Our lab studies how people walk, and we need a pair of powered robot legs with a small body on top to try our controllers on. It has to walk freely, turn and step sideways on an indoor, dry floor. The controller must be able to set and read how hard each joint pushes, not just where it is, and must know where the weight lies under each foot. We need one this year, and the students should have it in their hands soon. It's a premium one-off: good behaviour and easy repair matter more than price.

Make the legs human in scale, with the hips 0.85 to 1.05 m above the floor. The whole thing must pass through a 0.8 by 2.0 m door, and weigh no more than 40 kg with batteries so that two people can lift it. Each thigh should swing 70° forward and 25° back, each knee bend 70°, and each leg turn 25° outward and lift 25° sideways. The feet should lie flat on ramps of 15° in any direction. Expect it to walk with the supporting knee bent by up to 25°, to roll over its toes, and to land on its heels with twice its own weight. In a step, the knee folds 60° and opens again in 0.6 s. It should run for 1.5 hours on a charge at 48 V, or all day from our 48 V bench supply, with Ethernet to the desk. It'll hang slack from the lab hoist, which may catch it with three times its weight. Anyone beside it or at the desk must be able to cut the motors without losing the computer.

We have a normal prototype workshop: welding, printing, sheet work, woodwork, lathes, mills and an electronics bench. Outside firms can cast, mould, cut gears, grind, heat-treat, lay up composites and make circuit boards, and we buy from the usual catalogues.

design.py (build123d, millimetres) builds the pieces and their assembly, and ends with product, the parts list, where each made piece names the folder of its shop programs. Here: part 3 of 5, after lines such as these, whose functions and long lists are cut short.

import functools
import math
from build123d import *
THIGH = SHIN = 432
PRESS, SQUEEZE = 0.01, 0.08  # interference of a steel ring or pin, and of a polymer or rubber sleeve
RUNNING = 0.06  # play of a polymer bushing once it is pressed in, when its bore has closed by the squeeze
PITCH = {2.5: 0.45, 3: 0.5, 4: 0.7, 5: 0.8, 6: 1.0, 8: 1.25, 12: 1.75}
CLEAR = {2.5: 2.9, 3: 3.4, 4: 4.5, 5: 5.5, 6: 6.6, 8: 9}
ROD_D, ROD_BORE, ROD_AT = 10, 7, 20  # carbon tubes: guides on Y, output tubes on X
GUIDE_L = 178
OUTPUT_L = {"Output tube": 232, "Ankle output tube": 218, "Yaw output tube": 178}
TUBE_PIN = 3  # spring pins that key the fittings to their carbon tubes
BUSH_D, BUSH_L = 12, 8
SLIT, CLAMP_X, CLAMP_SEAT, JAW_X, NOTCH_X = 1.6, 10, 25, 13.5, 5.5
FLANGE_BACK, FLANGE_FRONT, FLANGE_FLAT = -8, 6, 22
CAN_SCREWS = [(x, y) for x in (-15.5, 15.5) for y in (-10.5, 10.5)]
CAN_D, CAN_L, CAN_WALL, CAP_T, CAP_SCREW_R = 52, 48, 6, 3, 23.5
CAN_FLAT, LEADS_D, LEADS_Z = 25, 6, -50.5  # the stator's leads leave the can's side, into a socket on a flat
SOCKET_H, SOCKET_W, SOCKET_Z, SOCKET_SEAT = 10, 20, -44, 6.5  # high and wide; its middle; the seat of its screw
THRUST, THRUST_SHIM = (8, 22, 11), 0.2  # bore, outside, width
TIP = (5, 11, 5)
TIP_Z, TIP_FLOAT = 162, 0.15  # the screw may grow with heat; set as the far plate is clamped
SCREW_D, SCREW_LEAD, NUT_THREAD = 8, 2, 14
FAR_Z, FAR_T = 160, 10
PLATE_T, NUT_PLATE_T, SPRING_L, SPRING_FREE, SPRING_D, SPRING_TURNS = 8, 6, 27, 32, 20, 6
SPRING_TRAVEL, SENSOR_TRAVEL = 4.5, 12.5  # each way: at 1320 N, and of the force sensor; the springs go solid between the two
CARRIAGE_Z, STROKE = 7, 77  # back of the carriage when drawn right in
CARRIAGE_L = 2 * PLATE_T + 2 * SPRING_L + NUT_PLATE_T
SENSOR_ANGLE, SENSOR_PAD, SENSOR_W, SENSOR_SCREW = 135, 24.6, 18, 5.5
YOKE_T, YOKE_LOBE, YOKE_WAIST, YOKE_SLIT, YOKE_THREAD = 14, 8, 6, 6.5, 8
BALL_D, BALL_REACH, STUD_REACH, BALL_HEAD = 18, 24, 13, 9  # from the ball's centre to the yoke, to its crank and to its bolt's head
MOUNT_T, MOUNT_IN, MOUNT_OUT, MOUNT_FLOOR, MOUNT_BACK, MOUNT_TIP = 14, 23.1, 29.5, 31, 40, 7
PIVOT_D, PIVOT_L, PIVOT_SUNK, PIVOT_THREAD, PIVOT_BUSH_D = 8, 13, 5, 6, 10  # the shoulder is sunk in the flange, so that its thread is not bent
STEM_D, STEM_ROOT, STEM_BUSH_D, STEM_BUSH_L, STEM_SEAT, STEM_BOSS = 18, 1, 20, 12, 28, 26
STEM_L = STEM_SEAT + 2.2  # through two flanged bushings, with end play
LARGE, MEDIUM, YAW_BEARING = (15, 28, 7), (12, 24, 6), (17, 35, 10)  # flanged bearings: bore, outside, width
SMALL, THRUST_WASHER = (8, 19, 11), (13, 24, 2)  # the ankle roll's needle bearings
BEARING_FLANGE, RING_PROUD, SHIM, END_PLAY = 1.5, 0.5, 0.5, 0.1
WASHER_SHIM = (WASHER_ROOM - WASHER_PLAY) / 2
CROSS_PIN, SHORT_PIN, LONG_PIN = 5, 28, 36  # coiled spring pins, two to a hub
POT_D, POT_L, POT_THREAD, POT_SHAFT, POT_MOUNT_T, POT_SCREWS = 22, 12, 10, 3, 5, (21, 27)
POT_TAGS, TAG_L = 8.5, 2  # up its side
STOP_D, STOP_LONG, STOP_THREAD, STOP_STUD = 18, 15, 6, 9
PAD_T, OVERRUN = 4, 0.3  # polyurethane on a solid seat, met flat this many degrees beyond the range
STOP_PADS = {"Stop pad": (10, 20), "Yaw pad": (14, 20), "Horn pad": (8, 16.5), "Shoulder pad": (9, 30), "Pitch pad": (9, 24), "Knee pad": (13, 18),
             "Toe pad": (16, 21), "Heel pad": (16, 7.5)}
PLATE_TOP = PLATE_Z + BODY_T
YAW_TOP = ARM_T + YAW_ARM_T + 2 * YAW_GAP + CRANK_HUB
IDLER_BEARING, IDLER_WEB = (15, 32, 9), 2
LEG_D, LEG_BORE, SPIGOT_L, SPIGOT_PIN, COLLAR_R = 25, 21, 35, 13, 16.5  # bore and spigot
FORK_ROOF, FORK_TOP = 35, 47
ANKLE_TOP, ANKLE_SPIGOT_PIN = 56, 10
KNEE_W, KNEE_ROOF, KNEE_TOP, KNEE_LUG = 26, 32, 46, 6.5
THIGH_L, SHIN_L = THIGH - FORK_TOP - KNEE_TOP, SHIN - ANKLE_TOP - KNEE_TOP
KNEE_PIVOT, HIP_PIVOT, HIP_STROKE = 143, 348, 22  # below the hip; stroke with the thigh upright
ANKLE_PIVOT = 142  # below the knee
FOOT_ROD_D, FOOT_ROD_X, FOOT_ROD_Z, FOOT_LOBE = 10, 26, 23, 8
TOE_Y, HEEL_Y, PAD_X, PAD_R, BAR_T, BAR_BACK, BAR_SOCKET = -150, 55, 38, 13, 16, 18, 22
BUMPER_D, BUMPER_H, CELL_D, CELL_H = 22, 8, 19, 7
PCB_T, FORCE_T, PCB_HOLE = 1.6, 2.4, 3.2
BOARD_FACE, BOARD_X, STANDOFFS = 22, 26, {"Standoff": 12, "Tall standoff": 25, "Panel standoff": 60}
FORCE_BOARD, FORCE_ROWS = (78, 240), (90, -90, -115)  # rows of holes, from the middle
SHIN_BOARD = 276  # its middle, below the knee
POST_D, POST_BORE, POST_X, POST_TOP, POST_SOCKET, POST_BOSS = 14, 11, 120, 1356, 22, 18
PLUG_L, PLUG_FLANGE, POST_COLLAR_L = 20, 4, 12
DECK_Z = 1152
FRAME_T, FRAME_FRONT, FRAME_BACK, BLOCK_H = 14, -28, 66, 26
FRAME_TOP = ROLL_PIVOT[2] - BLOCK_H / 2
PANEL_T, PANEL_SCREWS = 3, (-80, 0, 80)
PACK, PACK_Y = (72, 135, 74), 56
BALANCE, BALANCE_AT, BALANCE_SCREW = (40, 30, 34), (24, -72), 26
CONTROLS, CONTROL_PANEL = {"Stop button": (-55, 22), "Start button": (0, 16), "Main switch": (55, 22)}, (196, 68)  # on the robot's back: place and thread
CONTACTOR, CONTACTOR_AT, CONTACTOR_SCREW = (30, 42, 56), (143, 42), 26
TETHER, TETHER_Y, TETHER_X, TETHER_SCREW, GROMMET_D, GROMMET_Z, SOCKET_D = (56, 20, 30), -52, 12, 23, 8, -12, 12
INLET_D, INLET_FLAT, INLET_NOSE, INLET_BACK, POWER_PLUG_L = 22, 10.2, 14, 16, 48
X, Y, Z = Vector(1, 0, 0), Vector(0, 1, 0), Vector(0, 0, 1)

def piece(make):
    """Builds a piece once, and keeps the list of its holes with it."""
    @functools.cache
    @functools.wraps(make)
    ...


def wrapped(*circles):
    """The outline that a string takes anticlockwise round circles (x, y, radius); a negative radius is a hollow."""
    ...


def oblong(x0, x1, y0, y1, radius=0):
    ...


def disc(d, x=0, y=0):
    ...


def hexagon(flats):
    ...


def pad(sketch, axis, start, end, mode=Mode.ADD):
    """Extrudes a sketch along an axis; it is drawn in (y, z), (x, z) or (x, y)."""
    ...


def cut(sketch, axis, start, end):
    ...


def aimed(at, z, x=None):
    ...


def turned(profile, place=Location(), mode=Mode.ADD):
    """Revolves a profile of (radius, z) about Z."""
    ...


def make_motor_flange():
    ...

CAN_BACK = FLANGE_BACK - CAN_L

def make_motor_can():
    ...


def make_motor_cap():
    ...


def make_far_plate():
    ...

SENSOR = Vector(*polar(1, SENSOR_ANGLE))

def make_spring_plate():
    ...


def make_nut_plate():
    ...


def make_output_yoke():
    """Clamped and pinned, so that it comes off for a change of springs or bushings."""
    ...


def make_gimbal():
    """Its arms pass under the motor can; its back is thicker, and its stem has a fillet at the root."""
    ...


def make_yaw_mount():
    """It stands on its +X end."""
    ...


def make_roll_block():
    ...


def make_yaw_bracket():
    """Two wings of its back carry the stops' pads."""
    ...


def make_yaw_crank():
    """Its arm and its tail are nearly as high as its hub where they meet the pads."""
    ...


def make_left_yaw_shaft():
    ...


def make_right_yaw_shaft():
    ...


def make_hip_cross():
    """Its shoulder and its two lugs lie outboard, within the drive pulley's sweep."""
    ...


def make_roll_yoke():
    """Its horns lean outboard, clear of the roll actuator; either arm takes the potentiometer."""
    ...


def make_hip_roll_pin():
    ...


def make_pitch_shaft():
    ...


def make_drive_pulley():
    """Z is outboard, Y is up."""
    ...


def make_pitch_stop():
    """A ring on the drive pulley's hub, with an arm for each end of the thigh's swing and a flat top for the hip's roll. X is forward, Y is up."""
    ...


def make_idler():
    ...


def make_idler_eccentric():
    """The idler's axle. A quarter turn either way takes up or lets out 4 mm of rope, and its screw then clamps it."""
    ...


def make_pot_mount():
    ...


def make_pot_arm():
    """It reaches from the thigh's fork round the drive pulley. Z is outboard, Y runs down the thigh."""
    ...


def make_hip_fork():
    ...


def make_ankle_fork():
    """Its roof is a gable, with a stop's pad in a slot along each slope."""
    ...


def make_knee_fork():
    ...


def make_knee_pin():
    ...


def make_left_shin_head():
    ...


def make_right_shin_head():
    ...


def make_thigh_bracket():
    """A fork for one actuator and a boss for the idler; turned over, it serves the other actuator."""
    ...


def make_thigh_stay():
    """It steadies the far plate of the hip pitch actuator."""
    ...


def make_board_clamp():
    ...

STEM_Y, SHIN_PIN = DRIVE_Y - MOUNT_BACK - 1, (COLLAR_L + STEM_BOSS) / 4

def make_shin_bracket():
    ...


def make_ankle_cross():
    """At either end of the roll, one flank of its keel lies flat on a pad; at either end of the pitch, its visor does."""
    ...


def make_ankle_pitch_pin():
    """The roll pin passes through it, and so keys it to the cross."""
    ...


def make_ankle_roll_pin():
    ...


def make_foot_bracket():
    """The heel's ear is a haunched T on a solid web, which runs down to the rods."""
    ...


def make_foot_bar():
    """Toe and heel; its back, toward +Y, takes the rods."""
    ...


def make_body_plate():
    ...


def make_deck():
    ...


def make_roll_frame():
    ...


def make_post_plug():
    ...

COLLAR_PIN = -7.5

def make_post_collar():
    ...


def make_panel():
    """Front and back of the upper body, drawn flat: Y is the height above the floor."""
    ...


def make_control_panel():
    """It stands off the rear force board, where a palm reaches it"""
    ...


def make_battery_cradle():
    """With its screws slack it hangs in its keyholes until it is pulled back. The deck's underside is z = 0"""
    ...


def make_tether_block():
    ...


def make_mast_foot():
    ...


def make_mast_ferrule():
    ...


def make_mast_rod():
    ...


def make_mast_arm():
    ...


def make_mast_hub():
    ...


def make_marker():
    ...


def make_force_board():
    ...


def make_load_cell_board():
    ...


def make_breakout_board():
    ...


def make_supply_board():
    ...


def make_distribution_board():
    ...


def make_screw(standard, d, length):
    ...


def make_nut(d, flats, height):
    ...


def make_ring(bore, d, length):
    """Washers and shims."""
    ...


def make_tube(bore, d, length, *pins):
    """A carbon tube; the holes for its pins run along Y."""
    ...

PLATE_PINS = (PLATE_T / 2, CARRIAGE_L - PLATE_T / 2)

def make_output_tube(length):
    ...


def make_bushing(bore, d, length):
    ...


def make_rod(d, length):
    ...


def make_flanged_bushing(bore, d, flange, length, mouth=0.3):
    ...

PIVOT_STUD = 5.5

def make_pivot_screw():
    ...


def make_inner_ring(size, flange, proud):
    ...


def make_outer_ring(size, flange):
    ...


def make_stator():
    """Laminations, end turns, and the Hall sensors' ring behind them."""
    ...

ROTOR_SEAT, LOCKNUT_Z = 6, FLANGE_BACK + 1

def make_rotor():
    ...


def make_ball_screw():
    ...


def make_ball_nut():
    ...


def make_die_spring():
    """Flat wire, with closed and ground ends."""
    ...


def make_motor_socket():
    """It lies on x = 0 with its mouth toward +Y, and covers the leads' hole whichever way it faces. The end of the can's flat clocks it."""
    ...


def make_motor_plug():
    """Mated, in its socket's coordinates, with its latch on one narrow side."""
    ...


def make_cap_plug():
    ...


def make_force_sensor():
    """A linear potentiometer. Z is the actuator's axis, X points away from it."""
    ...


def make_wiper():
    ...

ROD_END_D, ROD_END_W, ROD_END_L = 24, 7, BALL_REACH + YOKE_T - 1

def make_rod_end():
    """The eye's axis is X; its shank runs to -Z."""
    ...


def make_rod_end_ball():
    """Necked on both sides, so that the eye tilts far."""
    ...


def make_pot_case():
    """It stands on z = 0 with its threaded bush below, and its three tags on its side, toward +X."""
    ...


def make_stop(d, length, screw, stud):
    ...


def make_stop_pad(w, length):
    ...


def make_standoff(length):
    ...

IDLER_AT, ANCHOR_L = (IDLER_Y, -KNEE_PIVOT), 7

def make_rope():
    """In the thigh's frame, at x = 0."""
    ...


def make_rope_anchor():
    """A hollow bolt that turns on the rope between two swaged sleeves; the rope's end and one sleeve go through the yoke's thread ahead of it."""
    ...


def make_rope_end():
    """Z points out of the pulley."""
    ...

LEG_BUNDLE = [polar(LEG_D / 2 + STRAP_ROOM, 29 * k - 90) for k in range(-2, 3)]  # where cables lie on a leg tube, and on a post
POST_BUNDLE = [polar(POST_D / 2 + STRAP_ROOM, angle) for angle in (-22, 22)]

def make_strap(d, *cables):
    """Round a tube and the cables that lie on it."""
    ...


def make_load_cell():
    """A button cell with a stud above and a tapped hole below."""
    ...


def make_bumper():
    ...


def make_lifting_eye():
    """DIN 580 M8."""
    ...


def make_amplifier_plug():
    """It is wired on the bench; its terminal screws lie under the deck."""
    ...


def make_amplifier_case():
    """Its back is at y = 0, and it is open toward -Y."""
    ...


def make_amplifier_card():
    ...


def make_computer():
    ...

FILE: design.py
@piece
def make_battery():
    with BuildPart() as pack:
        pad(oblong(-PACK[0] / 2, PACK[0] / 2, -PACK[2], 0, 9), "Y", 0, PACK[1])
        fillet(pack.faces().filter_by(Axis.Y).edges(), 3)
    return pack.part


@piece
def make_balance_sensor():
    w, d, h = BALANCE
    with BuildPart() as sensor:
        pad(oblong(-w / 2, w / 2, -d / 2, d / 2, 4), "Z", -h, 0)
        pad(oblong(-BALANCE_SCREW - 4, BALANCE_SCREW + 4, -6, 6, 3), "Z", -3, 0)
        for s in (-1, 1):
            cut(disc(CLEAR[3], s * BALANCE_SCREW), "Z", -3, 0)
    return sensor.part


@piece
def make_stop_button():
    r = CONTROLS["Stop button"][1] / 2
    with BuildPart() as button:
        turned([(0, -36), (r - 1, -36), (r - 1, -14), (r, -14), (r, 0), (15, 0), (15, 6), (9, 6), (9, 16), (20, 16), (20, 28, 7), (0, 28)])
    return button.part


@piece
def make_start_button():
    r = CONTROLS["Start button"][1] / 2
    with BuildPart() as button:
        turned([(0, -28), (r - 1, -28), (r - 1, -14), (r, -14), (r, 0), (11, 0), (11, 7, 1), (8, 7), (8, 5), (0, 5)])
    return button.part


SWITCH_BODY = 19


@piece
def make_main_switch():
    """It goes in from behind, and its knob passes through its nut."""
    r = CONTROLS["Main switch"][1] / 2
    with BuildPart() as switch:
        pad(oblong(-SWITCH_BODY, SWITCH_BODY, -SWITCH_BODY, SWITCH_BODY, 4), "Z", -38, 0)
        pad(disc(2 * r), "Z", 0, 10)
        pad(wrapped((0, 7, 3), (0, -6, 4)), "Z", 10, 26)
    return switch.part


@piece
def make_contactor():
    w, d, h = CONTACTOR
    with BuildPart() as contactor:
        pad(oblong(-w / 2, w / 2, -d / 2, d / 2, 3), "Z", 0, h)
        pad(oblong(-8, 8, -CONTACTOR_SCREW - 5, CONTACTOR_SCREW + 5, 3), "Z", 0, 2)
        for s in (-1, 1):
            pad(hexagon(10).moved(Location((0, s * d / 4))), "Z", h, h + 8)
            cut(disc(CLEAR[4], 0, s * CONTACTOR_SCREW), "Z", 0, 2)
    return contactor.part


TETHER_D, TETHER_PLUG_L, FUSE_BOX_L = 11, 60, 80


@piece
def make_tether_plug():
    """It lies on the floor; the lead comes through its cord grip, from -Y."""
    with BuildPart() as plug:
        pad(oblong(-16, 16, 0, 20, 4), "Y", 14, TETHER_PLUG_L)
        pad(hexagon(18).moved(Location((0, 10))), "Y", 0, 14)
    return plug.part


@piece
def make_tether_fuse():
    """In the lead, with a cord grip at each end and a cap over the fuse."""
    with BuildPart() as box:
        pad(oblong(-18, 18, 0, 20, 3), "Y", 14, FUSE_BOX_L - 14)
        pad(hexagon(18).moved(Location((0, 10))), "Y", 0, FUSE_BOX_L)
        pad(oblong(-7, 7, 22, FUSE_BOX_L - 22, 3), "Z", 20, 34)
    return box.part


@piece
def make_power_socket():
    """Its flange lies under the deck, and its nose points down."""
    with BuildPart() as socket:
        turned([(0, INLET_BACK), (INLET_D / 2, INLET_BACK), (INLET_D / 2, 0), (14, 0), (14, -2), (INLET_D / 2, -2), (INLET_D / 2, -INLET_NOSE), (9, -INLET_NOSE), (9, -2), (0, -2)])
        cut(oblong(-INLET_D, INLET_D, INLET_FLAT, INLET_D), "Z", 0, INLET_BACK)
    return socket.part


@piece
def make_power_plug(length):
    """Mated, in its socket's coordinates: a coupling ring, and for a lead a back shell that ends in a cord grip."""
    ring = [(0, -4), (8.9, -4), (8.9, -INLET_NOSE), (INLET_D / 2, -INLET_NOSE), (INLET_D / 2, -4), (14, -4), (14, -20, 1), (11, -20)]
    with BuildPart() as plug:
        turned([*ring, (11, 10 - length, 1), (0, 10 - length)] if length > 36 else [*ring, (11, -length, 2), (0, -length)])
        if length > 36:
            pad(hexagon(19), "Z", -length, 10 - length)
    return plug.part


@piece
def make_tether_socket():
    with BuildPart() as socket:
        turned([(4, -9), (SOCKET_D / 2, -9), (SOCKET_D / 2, 0), (8, 0), (8, 8), (10, 8), (10, 29, 2), (6, 29), (6, 18), (4, 18)])
    return socket.part


# ================================================================ the list of pieces
ALLOY, STRONG, SHEET, STEEL = "aluminium 6061-T6", "aluminium 7075-T6", "aluminium 5052-H32", "alloy steel 42CrMo4"
BLUE, BLACK = "#2f7fc4 anodised aluminium", "#1c1c1e anodised aluminium"
SHAPES, PIECES = {}, {}


def made(name, make, material, finish):
    SHAPES[name] = make
    PIECES[name] = {"folder": make.__name__.removeprefix("make_"), "material": material, "finish": finish}


def bought(name, sold_as, make, *sizes, **more):
    SHAPES[name] = functools.partial(make, *sizes)
    PIECES[name] = {"bought": sold_as, **more}


def thread(male, d, start, end, pitch=None):
    return {"male": male, "d": d, "pitch": pitch or PITCH[d], "from": [0, 0, start], "to": [0, 0, end]}


for name, make in (("Motor flange", make_motor_flange), ("Far plate", make_far_plate), ("Spring plate", make_spring_plate), ("Nut plate", make_nut_plate),
                   ("Output yoke", make_output_yoke), ("Roll block", make_roll_block),
                   ("Pot mount", make_pot_mount), ("Pot arm", make_pot_arm), ("Thigh stay", make_thigh_stay),
                   ("Board clamp", make_board_clamp), ("Roll frame", make_roll_frame), ("Mast foot", make_mast_foot),
                   ("Post collar", make_post_collar), ("Tether block", make_tether_block)):
    made(name, make, ALLOY, BLUE)
for name, make in (("Gimbal", make_gimbal), ("Yaw crank", make_yaw_crank), ("Pitch stop", make_pitch_stop), ("Hip cross", make_hip_cross), ("Roll yoke", make_roll_yoke), ("Hip fork", make_hip_fork),
                   ("Knee fork", make_knee_fork), ("Left shin head", make_left_shin_head), ("Right shin head", make_right_shin_head),
                   ("Ankle fork", make_ankle_fork), ("Ankle cross", make_ankle_cross), ("Foot bracket", make_foot_bracket), ("Yaw mount", make_yaw_mount), ("Yaw bracket", make_yaw_bracket),
                   ("Thigh bracket", make_thigh_bracket), ("Shin bracket", make_shin_bracket)):
    made(name, make, STRONG, BLUE)
for name, make in (("Motor can", make_motor_can), ("Motor cap", make_motor_cap), ("Drive pulley", make_drive_pulley), ("Idler", make_idler)):
    made(name, make, ALLOY, "aluminium")
for name, make in (("Foot bar", make_foot_bar), ("Body plate", make_body_plate), ("Deck", make_deck), ("Panel", make_panel), ("Control panel", make_control_panel), ("Post plug", make_post_plug),
                   ("Mast ferrule", make_mast_ferrule)):
    made(name, make, ALLOY, BLACK)
for name, make in (("Left yaw shaft", make_left_yaw_shaft), ("Right yaw shaft", make_right_yaw_shaft), ("Pitch shaft", make_pitch_shaft), ("Hip roll pin", make_hip_roll_pin), ("Knee pin", make_knee_pin),
                   ("Ankle pitch pin", make_ankle_pitch_pin), ("Ankle roll pin", make_ankle_roll_pin), ("Idler eccentric", make_idler_eccentric)):
    made(name, make, STEEL, "blackened steel")
made("Battery cradle", make_battery_cradle, SHEET, BLACK)
made("Mast rod", make_mast_rod, "maple", "#4f8450 paint")
made("Mast arm", make_mast_arm, "maple", "#dcc070 paint")
made("Mast hub", make_mast_hub, "maple", "#cdbba6 paint")
made("Marker", make_marker, "maple", "#bfb2a8 paint")
made("Force board", make_force_board, "FR4", "#2d5a62 plastic")
for name, make in (("Load cell board", make_load_cell_board), ("Breakout board", make_breakout_board), ("Supply board", make_supply_board), ("Distribution board", make_distribution_board)):
    made(name, make, "FR4", "#35704a plastic")

for name, standard, d, length in (
        ("Can screw", "ISO4762", 3, 16), ("Cap screw", "ISO7380", 2.5, 8), ("Clamp screw", "ISO4762", 3, 12), ("Small screw", "ISO4762", 3, 10), ("Sensor screw", "ISO4762", 2.5, 6),
        ("Stem screw", "ISO7380", 8, 12), ("Bracket screw", "ISO4762", 5, 12), ("Block screw", "ISO4762", 5, 25), ("Pot arm screw", "ISO4762", 3, 35), ("Pulley screw", "ISO4762", 5, 16), ("Idler screw", "ISO7380", 8, 20),
        ("Stay screw", "ISO4762", 4, 12), ("Set screw", "ISO4026", 4, 6), ("Board screw", "ISO7380", 3, 6), ("Spine screw", "ISO7380", 8, 20), ("Panel screw", "ISO7380", 4, 8),
        ("Unit screw", "ISO4762", 3, 8), ("Mast screw", "ISO4762", 4, 14), ("Rod end bolt", "ISO4762", 6, 30)):
    bought(name, f"{standard} M{d}x{length}", make_screw, standard, d, length)
bought("Screw locknut", "thin nut ISO 8675 M8 x 1", make_nut, 8, 13, 4, finish="steel", material="steel C45", grams=3, threads=[thread(False, 8, 0, 4, 1)])
bought("Rod end locknut", "ISO4035 M8", make_nut, YOKE_THREAD, 13, 4)
for name, d in (("Button nut", 16), ("Switch nut", 22)):
    bought(name, f"ring nut M{d} x 1 of a panel switch", make_nut, d, d + 4, 4, finish="black plastic", material="PA6", grams=1, threads=[thread(False, d, 0, 4, 1)])
bought("Stem washer", "large washer ISO 7093 8.4 x 24 x 2", make_ring, 8.4, 24, 2, finish="steel", material="stainless steel 304", grams=6)
bought("Shim", "shim washer DIN 988 17 x 24 x 0.5", make_ring, 17.1, 24, SHIM, finish="steel", material="spring steel", grams=0.9)
bought("Thrust shim", "shim washer DIN 988 16 x 22, 0.15 to 0.35 thick as measured", make_ring, 16.1, THRUST[1] - 0.1, THRUST_SHIM, finish="steel", material="spring steel", grams=0.3)
bought("Thrust washer", "steel-backed PTFE thrust washer 13 x 24 x 2", make_ring, *THRUST_WASHER, finish="steel", material="steel DC01", grams=5)  # bonded on its back
bought("Foot shim", "shim washer DIN 988 17 x 24, 0.1 to 0.25 thick as measured", make_ring, 17.1, THRUST_WASHER[1], WASHER_SHIM, finish="steel", material="spring steel", grams=0.2)
bought("Mount dowel", "hardened dowel pin ISO 8734 5 m6 x 12", make_rod, CROSS_PIN + PRESS, 12, finish="steel", material="bearing steel 100Cr6", grams=1.8)
SPRING_PINS = {"Short hub pin": (CROSS_PIN, SHORT_PIN), "Long hub pin": (CROSS_PIN, LONG_PIN),
               "Yoke pin": (TUBE_PIN, 16), "Plate pin": (TUBE_PIN, 20), "Spigot pin": (TUBE_PIN, 24), "Collar pin": (TUBE_PIN, 32)}
for name, (d, length) in SPRING_PINS.items():
    bought(name, f"heavy coiled spring pin ISO 8748 {d} x {length}", make_bushing, d / 3, d + 2 * PRESS, length, finish="blackened steel", material="spring steel", grams=round(0.005 * d * d * length, 1))
bought("Pivot screw", "precision low-head shoulder screw 8 x 13, M6", make_pivot_screw, finish="steel", material="alloy steel 42CrMo4", grams=9, threads=[thread(True, PIVOT_THREAD, 0, -PIVOT_STUD)])
for name, length in STANDOFFS.items():
    bought(name, f"hexagon standoff M3 x {length}, male and female", make_standoff, length, finish="steel", material="brass C360", grams=length / 5,
           threads=[thread(True, 3, 0, -6), thread(False, 3, length, length - 6)])

POST_Z = PLATE_TOP + YAW_TOP + POST_BOSS - POST_SOCKET
SPINE_Z = PLATE_TOP + PLUG_FLANGE
FOOT_ROD_Y = TOE_Y + BAR_BACK - BAR_SOCKET
POST_PINS = [z + COLLAR_PIN for z in (DECK_Z, FRAME_TOP - FRAME_T)]  # through the deck's collar and the roll frame's boss
STAY_Z = FAR_Z + FAR_T / 2 - HIP_PIVOT
THIGH_PINS = {-FORK_TOP - SPIGOT_PIN: "Spigot pin", -KNEE_PIVOT: "Collar pin", STAY_Z: "Collar pin", -HIP_PIVOT: "Collar pin", KNEE_TOP + SPIGOT_PIN - THIGH: "Spigot pin"}
SHIN_PINS = {-KNEE_TOP - SPIGOT_PIN: "Spigot pin", SHIN_PIN - ANKLE_PIVOT: "Collar pin", **{row - SHIN_BOARD: "Collar pin" for row in FORCE_ROWS[:2]}}  # the lowest holds the fork too


def carbon_tube(name, bore, d, length, make, sizes, *planes):
    """planes: the places of its cross holes from one end, for one plane or for two that stand square. The tube's maker drills them with diamond tools."""
    holes = ", and at 90 degrees to these at ".join(", ".join(f"{z:g}" for z in sorted(places)) for places in planes if places)
    drilled = f" and jig-drilled by its maker: cross holes {TUBE_PIN} H11 through both walls, in one plane at {holes} from one end, within 0.05 mm and 0.2 degrees" if holes else ""
    layup = ", roll-wrapped with half of its plies at 45 degrees both ways" if d == LEG_D else ""  # the legs carry the yaw torque
    bought(name, f"carbon fibre tube {d} x {bore}{layup}, cut to {length:g}{drilled}", make, *sizes, finish="#17171a plastic", material="carbon fibre",
           grams=round(math.pi / 4 * (d * d - bore * bore) * length * 0.00155))


for name, length in OUTPUT_L.items():
    carbon_tube(name, ROD_BORE, ROD_D, length, make_output_tube, [length], PLATE_PINS, [length - YOKE_T / 2])
for name, bore, d, length, pins in (("Guide tube", ROD_BORE, ROD_D, GUIDE_L, []), ("Spine", POST_BORE, POST_D, DECK_Z - PLUG_FLANGE - SPINE_Z, []),
                                    ("Thigh tube", LEG_BORE, LEG_D, THIGH_L, [z + THIGH - KNEE_TOP for z in THIGH_PINS]), ("Shin tube", LEG_BORE, LEG_D, SHIN_L, [z + SHIN - ANKLE_TOP for z in SHIN_PINS]),
                                    ("Post", POST_BORE, POST_D, POST_TOP - PLUG_FLANGE - POST_Z, [z - POST_Z for z in POST_PINS])):
    carbon_tube(name, bore, d, length, make_tube, [bore, d, length, *pins], pins)
bought("Foot rod", "carbon fibre rod 10, cut to 213", make_rod, FOOT_ROD_D, HEEL_Y - BAR_BACK + BAR_SOCKET - FOOT_ROD_Y, finish="#17171a plastic", material="carbon fibre", grams=26)
POLYMER = {"finish": "#d8d4c4 plastic", "material": "acetal (POM)"}
bought("Linear bushing", "polymer sleeve bushing 10 x 12 x 8", make_bushing, ROD_D + SQUEEZE + RUNNING, BUSH_D + SQUEEZE, BUSH_L, **POLYMER, grams=0.4)
bought("Pivot bushing", "polymer flanged bushing 8 x 10 x 7", make_flanged_bushing, PIVOT_D + SQUEEZE + RUNNING, PIVOT_BUSH_D + SQUEEZE, 13, 7, **POLYMER, grams=0.4)

bought("Stem bushing", "steel-backed PTFE flanged bushing 18 x 20 x 12", make_flanged_bushing, STEM_D + 0.06, STEM_BUSH_D + 0.06, STEM_BOSS, STEM_BUSH_L, STEM_ROOT,
       finish="steel", material="steel DC01", grams=7)  # pressed in, its bore closes to 18

for name, sold_as, size, flange, proud, grams in (
        ("Thrust bearing", "double-row angular contact ball bearing 30/8-ZZ, 8 x 22 x 11", THRUST, 0, 0, 20), ("Tip bearing", "BEARING 685", TIP, 0, 0, 2),
        ("Yaw bearing", "flanged ball bearing F6003-ZZ, 17 x 35 x 10", YAW_BEARING, BEARING_FLANGE, 0, 41),
        ("Large bearing", "full-complement flanged pivot ball bearing 15 x 28 x 7, extended inner ring", LARGE, BEARING_FLANGE, RING_PROUD, 19),
        ("Medium bearing", "full-complement flanged pivot ball bearing 12 x 24 x 6, extended inner ring", MEDIUM, BEARING_FLANGE, RING_PROUD, 13),
        ("Small bearing", "needle roller bearing with inner ring NA 498, 8 x 19 x 11", SMALL, 0, 0, 16),
        ("Idler bearing", "ball bearing 6002-ZZ, 15 x 32 x 9", IDLER_BEARING, 0, 0, 30)):
    bought(f"{name} inner", sold_as, make_inner_ring, size, flange, proud, finish="steel", material="bearing steel 100Cr6", grams=grams * 0.3)
    bought(f"{name} outer", sold_as, make_outer_ring, size, flange, finish="steel", material="bearing steel 100Cr6", grams=grams * 0.7)

MOTOR = "frameless brushless motor 42 x 26 with Hall sensors, 48 V 90 W, 0.25 N m, 0.5 N m peak"
bought("Stator", MOTOR, make_stator, finish="copper", material="electrical steel M270-35A", grams=260)
bought("Rotor", MOTOR, make_rotor, finish="blackened steel", material="steel C45", grams=72)
bought("Ball screw", "ball screw 8 x 2 with machined ends and threaded nut", make_ball_screw, finish="steel", material="bearing steel 100Cr6", grams=78, threads=[thread(True, 8, LOCKNUT_Z, LOCKNUT_Z - 6, 1)])
bought("Ball nut", PIECES["Ball screw"]["bought"], make_ball_nut, finish="steel", material="bearing steel 100Cr6", grams=28, threads=[thread(True, NUT_THREAD, 0, NUT_PLATE_T, 1)])
bought("Die spring", f"die spring ISO 10243 20 x 10, free length {SPRING_FREE}, 73 N/mm", make_die_spring, finish="#9c2a1c paint", material="spring steel", grams=24)
MOTOR_PLUG = "keyed, latching right-angle socket and plug, three power poles 48 V 13 A and five signal poles"
bought("Motor socket", MOTOR_PLUG, make_motor_socket, finish="white plastic", material="PA6 V0", grams=4)
bought("Motor plug", MOTOR_PLUG, make_motor_plug, finish="white plastic", material="PA6 V0", grams=4)
bought("Cap plug", "rubber blanking plug for a 10 mm hole", make_cap_plug, finish="black rubber", material="rubber EPDM", grams=0.5)
bought("Force sensor", f"linear potentiometer 5 kohm, {2 * SENSOR_TRAVEL:g} mm stroke", make_force_sensor, finish="#77787c plastic", material="PBT-GF30", grams=16)
bought("Wiper", PIECES["Force sensor"]["bought"], make_wiper, finish="black plastic", material="PBT-GF30", grams=0.5)
bought("Rod end", "high-misalignment rod end, M8 shank, bore 6, with a necked ball for 38 degrees of tilt", make_rod_end, finish="steel", material="alloy steel 42CrMo4", grams=21,
       threads=[thread(True, YOKE_THREAD, -ROD_END_D / 2 - 2, -ROD_END_L)])
bought("Rod end ball", PIECES["Rod end"]["bought"], make_rod_end_ball, finish="steel", material="bearing steel 100Cr6", grams=20)
bought("Joint pot", "rotary potentiometer 22 mm with side tags, conductive plastic, 5 kohm", make_pot_case, finish="#c9c4b8 plastic", material="PBT-GF30", grams=14, threads=[thread(True, POT_THREAD, 0, 0.5 - POT_MOUNT_T, 0.75)])
bought("Pot shaft", PIECES["Joint pot"]["bought"], make_rod, POT_SHAFT, POT_MOUNT_T + 12.9, finish="steel", material="stainless steel 303", grams=1)
bought("Long stop", f"steel stop {STOP_D} x {STOP_LONG} with polyurethane pad and M6 stud", make_stop, STOP_D, STOP_LONG, STOP_THREAD, STOP_STUD, finish="black rubber", material=STEEL, grams=21,
       threads=[thread(True, STOP_THREAD, 0, -STOP_STUD)])
for name, (w, length) in STOP_PADS.items():
    hardness = "75 Shore D" if name == "Stop pad" else "95 Shore A"  # the ankle's keel meets only 7 mm of its pad
    bought(name, f"polyurethane sheet {hardness}, {PAD_T} thick, cut to {w} x {length}", make_stop_pad, w, length, finish="black rubber", material="rubber (polyurethane)", grams=round(w * length / 200, 1))
for name, d, bundle in (("Leg strap", LEG_D, LEG_BUNDLE), ("Post strap", POST_D, POST_BUNDLE)):
    bought(name, "hook-and-loop cable strap, 20 wide", make_strap, d, *bundle, finish="black plastic", material="PA6", grams=2)
ROPE = "steel wire rope 7 x 19, 2.4 mm, 4 kN, made up with two ball ends and a hollow anchor bolt between sleeves"
bought("Rope", ROPE, make_rope, finish="steel", material="stainless steel 304", grams=12)
bought("Rope anchor", ROPE, make_rope_anchor, finish="steel", material="stainless steel 304", grams=6, threads=[thread(True, YOKE_THREAD, 0, -ANCHOR_L)])
bought("Rope end", ROPE, make_rope_end, finish="blackened steel", material="stainless steel 304", grams=0.6)
bought("Load cell", "button load cell 19 x 7, 1 kN, 350 ohm bridge", make_load_cell, finish="steel", material="stainless steel 304", grams=14, threads=[thread(True, 4, CELL_H, CELL_H + 6), thread(False, 4, 0, 6)])
bought("Bumper", "rubber bumper 22 x 8 with M4 stud", make_bumper, finish="#39444c rubber", material="rubber NR", grams=6, threads=[thread(True, 4, BUMPER_H, BUMPER_H + 5)])
bought("Lifting eye", "eye bolt DIN 580 M8", make_lifting_eye, finish="#6a625a paint", material="steel C45", grams=55, threads=[thread(True, 8, 0, -13)])
AMPLIFIER = "brushless servo amplifier with plug-in terminals, 20 to 80 V, 6 A, 12 A peak"
bought("Amplifier case", AMPLIFIER, make_amplifier_case, finish="#4a9be0 anodised aluminium", material=SHEET, grams=170)
bought("Amplifier card", AMPLIFIER, make_amplifier_card, finish="#3f6450 plastic", material="FR4", grams=150)
bought("Amplifier plug", AMPLIFIER, make_amplifier_plug, finish="#35704a plastic", material="PA6 V0", grams=8)
bought("Computer", "signal processor computer in its card cage, differential analogue inputs, analogue outputs with a ground of their own, a watchdog relay, Ethernet, 5 V 2 A", make_computer, finish="#3a3d42 paint", material=SHEET, grams=900)
bought("Battery", "nickel-metal hydride battery pack 24 V 5 Ah with 40 A fuse and thermal cut-out", make_battery, finish="#b89a28 plastic", material="PVC", grams=2250)
bought("Balance sensor", "inertial measuring unit, three gyros and three accelerometers, 12 V 1 W", make_balance_sensor, finish="#a39a8a paint", material=ALLOY, grams=90)
bought("Stop button", "latching emergency stop button 22 mm with 40 mm head, one opener, 60 V 2 A", make_stop_button, finish="red plastic", material="PA6", grams=45, threads=[thread(True, 22, 0, -14, 1)])
bought("Start button", "shrouded push button 16 mm, one closer, 60 V 2 A", make_start_button, finish="green plastic", material="PA6", grams=15, threads=[thread(True, 16, 0, -14, 1)])
bought("Main switch", "rotary changeover switch 1-0-2, two poles, 60 V DC 40 A", make_main_switch, finish="black plastic", material="PA6-GF30", grams=110, threads=[thread(True, 22, 0, 10, 1)])
bought("Contactor", "DC contactor with magnetic blow-outs, 60 V 80 A, 48 V coil, one mirror opener", make_contactor, finish="black plastic", material="PBT-GF30", grams=190)
bought("Tether plug", "keyed plug with cord grip, two power poles 60 V 40 A and two for the operator's stop button", make_tether_plug, finish="grey plastic", material="PC", grams=40)
bought("Tether fuse", "in-line fuse holder with two cord grips and a blade fuse 58 V 30 A", make_tether_fuse, finish="grey plastic", material="PA6 V0", grams=45)
INLET = {"finish": "black plastic", "material": "PA6-GF30 V0"}
for name, poles in (("Power socket", "two touch-proof power poles 60 V 40 A, two for the stop pair"), ("Battery socket", "two touch-proof power poles 60 V 40 A, keyed for the packs"),
                    ("Parking socket", "blind, without contacts")):
    bought(name, f"circular panel socket M22 x 1, {poles}", make_power_socket, **INLET, grams=16,
           threads=[thread(True, INLET_D, 0, INLET_BACK, 1), thread(True, INLET_D, -2, -INLET_NOSE, 1)])
for name, sold_as, length, grams in (("Power plug", "with cord grip, two power poles 60 V 40 A, two for the stop pair", POWER_PLUG_L, 30),
                                     ("Battery plug", "with cord grip, two touch-proof power poles 60 V 40 A, keyed for the packs", POWER_PLUG_L, 30), ("Link plug", "that bridges the stop pair", 30, 14)):
    bought(name, f"circular plug with coupling ring M22 x 1, {sold_as}", make_power_plug, length, **INLET, grams=grams, threads=[thread(False, INLET_D, -4, -INLET_NOSE, 1)])
bought("Grommet", "rubber sleeve grommet 5 x 8 x 7", make_flanged_bushing, 5, GROMMET_D + SQUEEZE, 11, 7, finish="black rubber", material="rubber EPDM", grams=0.3)
bought("Tether socket", "keyed circular socket M12 x 1 with coupling sleeve, for Ethernet", make_tether_socket, finish="black plastic", material="PA6-GF30", grams=14, threads=[thread(True, SOCKET_D, 0, -9, 1)])


# ================================================================ putting it together
# "glue" is epoxy on carbon tubes, stators and rotors, and a retaining compound that lets go with heat on bearings, potentiometer shafts and threads.
# Dowels are driven into their reamed holes with the same compound, since m6 in H7 alone may come out loose.
# Spring pins give to their drilled holes. A tube comes drilled in one jig, as its order says, so that its pins place and clock every fitting while the epoxy cures.
# All screws and stops on the legs and actuators go in with thread locker.
PLACES = {name: [] for name in PIECES}
BODIES = {"torso": []}
JOINS, JOINTS, LOOPS, COUPLES, SPRINGS, DRIVES, CABLES, ORDER = [], [], [], [], [], [], [], []


def spot(frame, point=(0, 0, 0)):
    return [round(v, 4) for v in (frame * Location(Vector(point))).position]


def heading(frame, way):
    return [round(v, 6) for v in (frame * Location(Vector(way))).position - frame.position]


class Link:
    """A body, and the frame that its pieces are placed in."""

    def __init__(self, name, frame):
        self.name, self.frame = name, frame

    def within(self, place):
        return Link(self.name, self.frame * place)

    def put(self, name, at=(0, 0, 0), z=Z, x=None, **joins):
        """Places a copy with its Z along z. Keywords join it to other copies: glue=..., press=..."""
        PLACES[name].append(self.frame * (Location(Vector(at)) if z is Z and x is None else aimed(at, z, x)))
        copy = f"{name}-{len(PLACES[name])}"
        BODIES.setdefault(self.name, []).append(copy)
        JOINS.extend([copy, other, how] for how, others in joins.items() for other in ([others] if isinstance(others, str) else others))
        return copy

    def step(self, steps, copies, *moves):
        """The moves lead from the place outward."""
        copies = [copies] if isinstance(copies, str) else list(copies)
        ways = [heading(self.frame, move) for move in moves]
        if len(ways) == 1:
            steps.append({"put": copies, "from": heading(self.frame, moves[0].normalized()), "travel": round(moves[0].length, 2)})
        else:
            steps.append({"put": copies, "path": ways} if ways else {"put": copies})
        return copies

    def fit(self, steps, name, points, z, travel=30, x=None, **joins):
        """Screws, pins and the like, which all come in along z."""
        return self.step(steps, [self.put(name, at, z, x, **joins) for at in points], z * travel)

    def pins(self, steps, name, middles, way, through):
        """Spring pins, driven in from the side that way points to."""
        return self.fit(steps, name, [Vector(at) - way * SPRING_PINS[name][1] / 2 for at in middles], way, 2 * SPRING_PINS[name][1], press=through)

    def joint(self, name, kind, on, axis, at=(0, 0, 0), **more):
        JOINTS.append({"name": name, "type": kind, "on": on.name, "moves": self.name, "at": spot(self.frame, at), "axis": heading(self.frame, axis), **more})


def group(steps, name, own):
    steps.append({"group": name, "steps": own})
    return "@" + name


def bearing(steps, name, housing, shaft, at, z, *moves, **seat):
    """seat: the outer ring's join, unless it is clamped. Returns the inner ring, which turns with shaft."""
    outer = housing.put(f"{name} outer", at, z, **seat)
    inner = Link(shaft.name, housing.frame).put(f"{name} inner", at, z)
    housing.step(steps, [outer, inner], *moves)
    return inner


def fork_bearings(steps, name, housing, seat, shaft, axis, inside, mouth, at=Vector()):
    """Both go in through the fork's mouth, flanges inward, so that what the fork holds shuts them in."""
    travel = SHAPES[f"{name} outer"]().bounding_box().max.Z + 1
    return [bearing(steps, name, housing, shaft, at + axis * s * inside, axis * s, axis * -s * travel, mouth * 45, press=seat) for s in (-1, 1)]


def potentiometer(steps, housing, shaft, pin, at, out, tags, along=None):
    """On the face at, with its shaft bonded in the joint's pin and its tags toward tags. With along, it has a mount of its own."""
    at = Vector(at)
    if along:
        housing.fit(steps, "Pot mount", [at], out, x=along)
        housing.fit(steps, "Small screw", [at + out * POT_MOUNT_T + along * reach for reach in POT_SCREWS], out, 14)
    case = housing.put("Joint pot", at + out * POT_MOUNT_T, out, tags)
    housing.step(steps, [case, Link(shaft.name, housing.frame).put("Pot shaft", at - out * 7, out, glue=pin)], out * 16)
    return housing, at + out * (POT_MOUNT_T + POT_TAGS) + tags * (POT_D / 2 + TAG_L), tags


def stop_pad(steps, link, name, seat, turn, at, out, across):
    """Bonded on seat. It is placed as the other link lies when it meets it: turn degrees about X, Y and Z."""
    link.within(Location((0, 0, 0), turn)).fit(steps, name, [at], out, 10, x=across, glue=seat)


def circuit_board(steps, link, name, holes, standoff="Standoff", screws=None):
    """On standoffs that stand on z = 0. Returns the link's frame on the board's face."""
    height = STANDOFFS[standoff]
    link.fit(steps, standoff, holes, Z)
    link.fit(steps, name, [(0, 0, height)], Z, 40)
    face = height + {"Force board": FORCE_T, "Control panel": PANEL_T}.get(name, PCB_T)
    if screws := holes if screws is None else screws:
        link.fit(steps, "Board screw", [(x, y, face) for x, y in screws], Z)
    return link.within(Location((0, 0, face)))


class Actuator:
    """Built aside as a group. frame: its pivot; stroke: how far it is run out.
    side: the can goes on with its socket toward this way, along the pivot's axis; lead: the socket's mouth points toward this way."""

    def __init__(self, name, body, frame, stroke, side, lead, output="Output tube"):
        self.name, self.steps = name, []
        steps, back = self.steps, CARRIAGE_Z + stroke
        case = self.case = Link(body, frame)
        rotor = Link(f"{name} rotor", frame)
        carriage = self.carriage = Link(f"{name} output", frame * Location((0, 0, back)))
        nut = Link(f"{name} nut", carriage.frame * Location((0, 0, PLATE_T + SPRING_L)))
        guides, outputs = [(0, s * ROD_AT) for s in (-1, 1)], [(s * ROD_AT, 0) for s in (-1, 1)]
        length = OUTPUT_L[output]
        self.yoke_end = Vector(0, 0, length)

        flange = case.step(steps, case.put("Motor flange"))[0]
        bearing(steps, "Thrust bearing", case, rotor, (0, 0, LOCKNUT_Z), Z, -Z * 20, glue=flange)
        case.step(steps, case.put("Thrust shim", (0, 0, LOCKNUT_Z - THRUST_SHIM)), -Z * 20)
        screw, ball_nut = rotor.put("Ball screw"), nut.put("Ball nut")
        case.step(steps, [screw, ball_nut], Z * 60)
        rotor.step(steps, rotor.put("Screw locknut", (0, 0, LOCKNUT_Z - 4), glue=screw), -Z * 50)
        side, lead = (way * math.copysign(1, Vector(heading(frame, way)).dot(toward)) for way, toward in ((X, side), (Y, lead)))
        can = case.put("Motor can", (0, 0, 0), Z, side)
        case.step(steps, can, -Z * 50)
        case.fit(steps, "Can screw", [(x, y, FLANGE_FRONT - 3.2) for x, y in CAN_SCREWS], Z, 25)
        self.motor = [case.put("Stator", glue=can), rotor.put("Rotor", glue=screw)]
        case.step(steps, self.motor, -Z * 50)
        cap = case.step(steps, case.put("Motor cap", (0, 0, CAN_BACK)), -Z * 20)
        case.fit(steps, "Cap screw", [(0, s * CAP_SCREW_R, CAN_BACK - CAP_T) for s in (-1, 1)], -Z)
        case.fit(steps, "Cap plug", [(0, 0, CAN_BACK - CAP_T)], -Z, 10, press=cap)
        seat = self.socket = case.within(aimed(side * CAN_FLAT + Z * SOCKET_Z, side.cross(lead), side))
        seat.step(steps, [seat.put("Motor socket"), seat.put("Motor plug")], X * 20)
        seat.fit(steps, "Small screw", [(SOCKET_SEAT, 0, 0)], X)
        rails = case.fit(steps, "Guide tube", [(x, y, FLANGE_BACK) for x, y in guides], Z, 190, clamp=flange)

        def plate(link, kind, z, thickness, **joins):
            copy = link.fit(steps, kind, [(0, 0, z)], Z, 260, **joins)[0]
            link.fit(steps, "Linear bushing", [(x, y, z + (thickness - BUSH_L) / 2) for x, y in guides], Z, 180, press=copy)
            return copy

        def springs(seat, outer):
            for spring, (x, y) in zip(carriage.fit(steps, "Die spring", [(x, y, seat) for x, y in outputs], Z, 240), outputs):
                SPRINGS.append({"copy": spring, "from": [carriage.name, spot(carriage.frame, (x, y, seat + SPRING_L * outer))], "to": [nut.name, spot(nut.frame, (x, y, NUT_PLATE_T * outer))]})

        def pin_plate(copy, z):
            for s in (-1, 1):
                carriage.pins(steps, "Plate pin", [(s * (ROD_AT - 0.5), 0, z)], s * X, copy)

        back_plate = plate(carriage, "Spring plate", 0, PLATE_T)
        tubes = carriage.fit(steps, output, outputs, Z, 180, glue=back_plate)
        pin_plate(back_plate, PLATE_PINS[0])
        springs(PLATE_T, 0)
        nut_plate = plate(nut, "Nut plate", 0, NUT_PLATE_T, glue=ball_nut)
        springs(CARRIAGE_L - PLATE_T - SPRING_L, 1)
        pin_plate(plate(carriage, "Spring plate", CARRIAGE_L - PLATE_T, PLATE_T), PLATE_PINS[1])  # pressed down with 730 N until the holes meet; not bonded, so that it comes off
        sensor = self.sensor = carriage.within(aimed(SENSOR * SENSOR_PAD, Z, SENSOR))
        sensor.step(steps, [sensor.put("Force sensor"), Link(nut.name, sensor.frame).put("Wiper", glue=nut_plate)], X * 20)
        sensor.fit(steps, "Sensor screw", [(1.5, y, z) for y in (-SENSOR_SCREW, SENSOR_SCREW) for z in (PLATE_T / 2, CARRIAGE_L - PLATE_T / 2)], X)

        far = case.fit(steps, "Far plate", [(0, 0, FAR_Z)], Z, 170, clamp=rails)[0]
        case.fit(steps, "Linear bushing", [(x, y, FAR_Z + (FAR_T - BUSH_L) / 2) for x, y in outputs], Z, 170, press=far)
        bearing(steps, "Tip bearing", case, rotor, (0, 0, TIP_Z), Z, Z * 20, glue=far)  # the screw's tip floats in it
        for s in (-1, 1):
            case.fit(steps, "Clamp screw", [(CLAMP_X, s * CLAMP_SEAT, z) for z in ((FLANGE_BACK + FLANGE_FRONT) / 2, FAR_Z + FAR_T / 2)], s * Y)
        yoke = carriage.fit(steps, "Output yoke", [(0, 0, length - YOKE_T)], Z, clamp=tubes)
        carriage.pins(steps, "Yoke pin", [(x, y, length - YOKE_T / 2) for x, y in outputs], Y, yoke)
        carriage.fit(steps, "Clamp screw", [(s * CLAMP_X, YOKE_WAIST, length - YOKE_T / 2) for s in (-1, 1)], Y)

        carriage.joint(f"{name} stroke", "slide", case, Z, range=[round(-stroke, 2), round(STROKE - stroke, 2)])
        rotor.joint(f"{name} rotor", "hinge", case, Z)
        nut.joint(f"{name} springs", "slide", carriage, Z, range=[-SPRING_TRAVEL, SPRING_TRAVEL])
        COUPLES.append({"follows": f"{name} rotor", "drive": f"{name} stroke", "ratio": -360 / SCREW_LEAD, "between": [screw, ball_nut], "unit": True})

    def place(self, steps, fork):
        """Into its fork from the open side; two shoulder screws go through the fork's bushings into the flange."""
        fork.step(steps, group(steps, f"{self.name} actuator", self.steps), Y * 120)
        for s in (-1, 1):
            self.case.fit(steps, "Pivot screw", [(s * (FLANGE_FLAT - PIVOT_SUNK), 0, 0)], s * X, 24)

    def bolt(self, steps):
        """The rod end to its crank."""
        self.ball.fit(steps, "Rod end bolt", [(0, 0, BALL_HEAD)], Z, 34)


def pivot_bushings(steps, link, fork, at=Vector()):
    for s in (-1, 1):
        link.step(steps, link.put("Pivot bushing", at + X * s * MOUNT_IN, s * X, press=fork), -s * X * 8, Y * 30)


def linked(name, carrier, pivot, across, crank, ball, stud, socket, output="Output tube", stem=None, clock=0):
    """An actuator between a pivot on carrier and a ball on crank.
    across: the pivot pins' axis, or, with a gimbal, stem: the way that its stem points. stud: from the ball toward the crank.
    socket: the side that the motor's socket lies on, and the way that its lead leaves.
    clock: how far the eye is locked round its shank, to stand square in the middle of its swing."""
    start, end = Vector(spot(carrier.frame, pivot)), Vector(spot(crank.frame, ball))
    z = (end - start).normalized()
    if stem:
        y = -Vector(heading(carrier.frame, stem))
        x = y.cross(z).normalized()
        mount = Link(f"{name} gimbal", aimed(start, x.cross(y), x))
        mount.joint(f"{name} gimbal", "hinge", carrier, Y)
    else:
        x, mount = Vector(heading(carrier.frame, across)), carrier
    length = OUTPUT_L[output]
    unit = Actuator(name, f"{name} case", aimed(start, z, x), (end - start).length - CARRIAGE_Z - length - BALL_REACH, *socket, output)
    unit.mount = mount
    JOINTS.insert(-3, {"name": f"{name} pivot", "type": "hinge", "on": mount.name, "moves": unit.case.name, "at": spot(unit.case.frame), "axis": heading(unit.case.frame, X)})
    LOOPS.append({"between": [unit.carriage.name, crank.name], "at": list(end), "axis": heading(crank.frame, stud), "type": "ball"})
    toward = Vector(heading(crank.frame, stud))
    eye = Link(unit.carriage.name, aimed(end, z, (toward - z * toward.dot(z)).normalized()) * Location((0, 0, 0), (0, 0, clock)))
    unit.ball, own = crank.within(aimed(ball, -stud)), []
    eye.step(own, [eye.put("Rod end"), unit.ball.put("Rod end ball")])
    eye.step(own, eye.put("Rod end locknut", (0, 0, -BALL_REACH)), -Z * 20)
    eye.step(unit.steps, group(unit.steps, f"{name} rod end", own), Z * 20)
    return unit


def gimballed(steps, unit, socket, seat):
    """An actuator in its gimbal, whose stem goes through two bushings that are pressed into seat, a copy on the link socket."""
    holder, mount, own = Link(socket.name, unit.mount.frame), unit.mount, []
    for y, way in ((-MOUNT_BACK - 1, Y), (-MOUNT_BACK - 1 - STEM_SEAT, -Y)):
        holder.step(steps, holder.put("Stem bushing", (0, y, 0), -way, press=seat), way * 16)
    pivot_bushings(own, mount, mount.step(own, mount.put("Gimbal"))[0])
    unit.place(own, mount)
    mount.step(steps, group(steps, f"{unit.name} gimbal", own), Y * 120)
    end = -MOUNT_BACK - STEM_L
    mount.fit(steps, "Stem washer", [(0, end, 0)], -Y, 10)
    mount.fit(steps, "Stem screw", [(0, end - 2, 0)], -Y, 14)


def drive(joint, unit, arm, speed, count=1, **more):
    """700 N steadily and 1320 N at most from each actuator."""
    DRIVES.append({"joint": joint, "by": unit.motor, "rated": round(0.7 * arm * count), "peak": round(1.32 * arm * count), "speed": speed, "brake": False, **more})
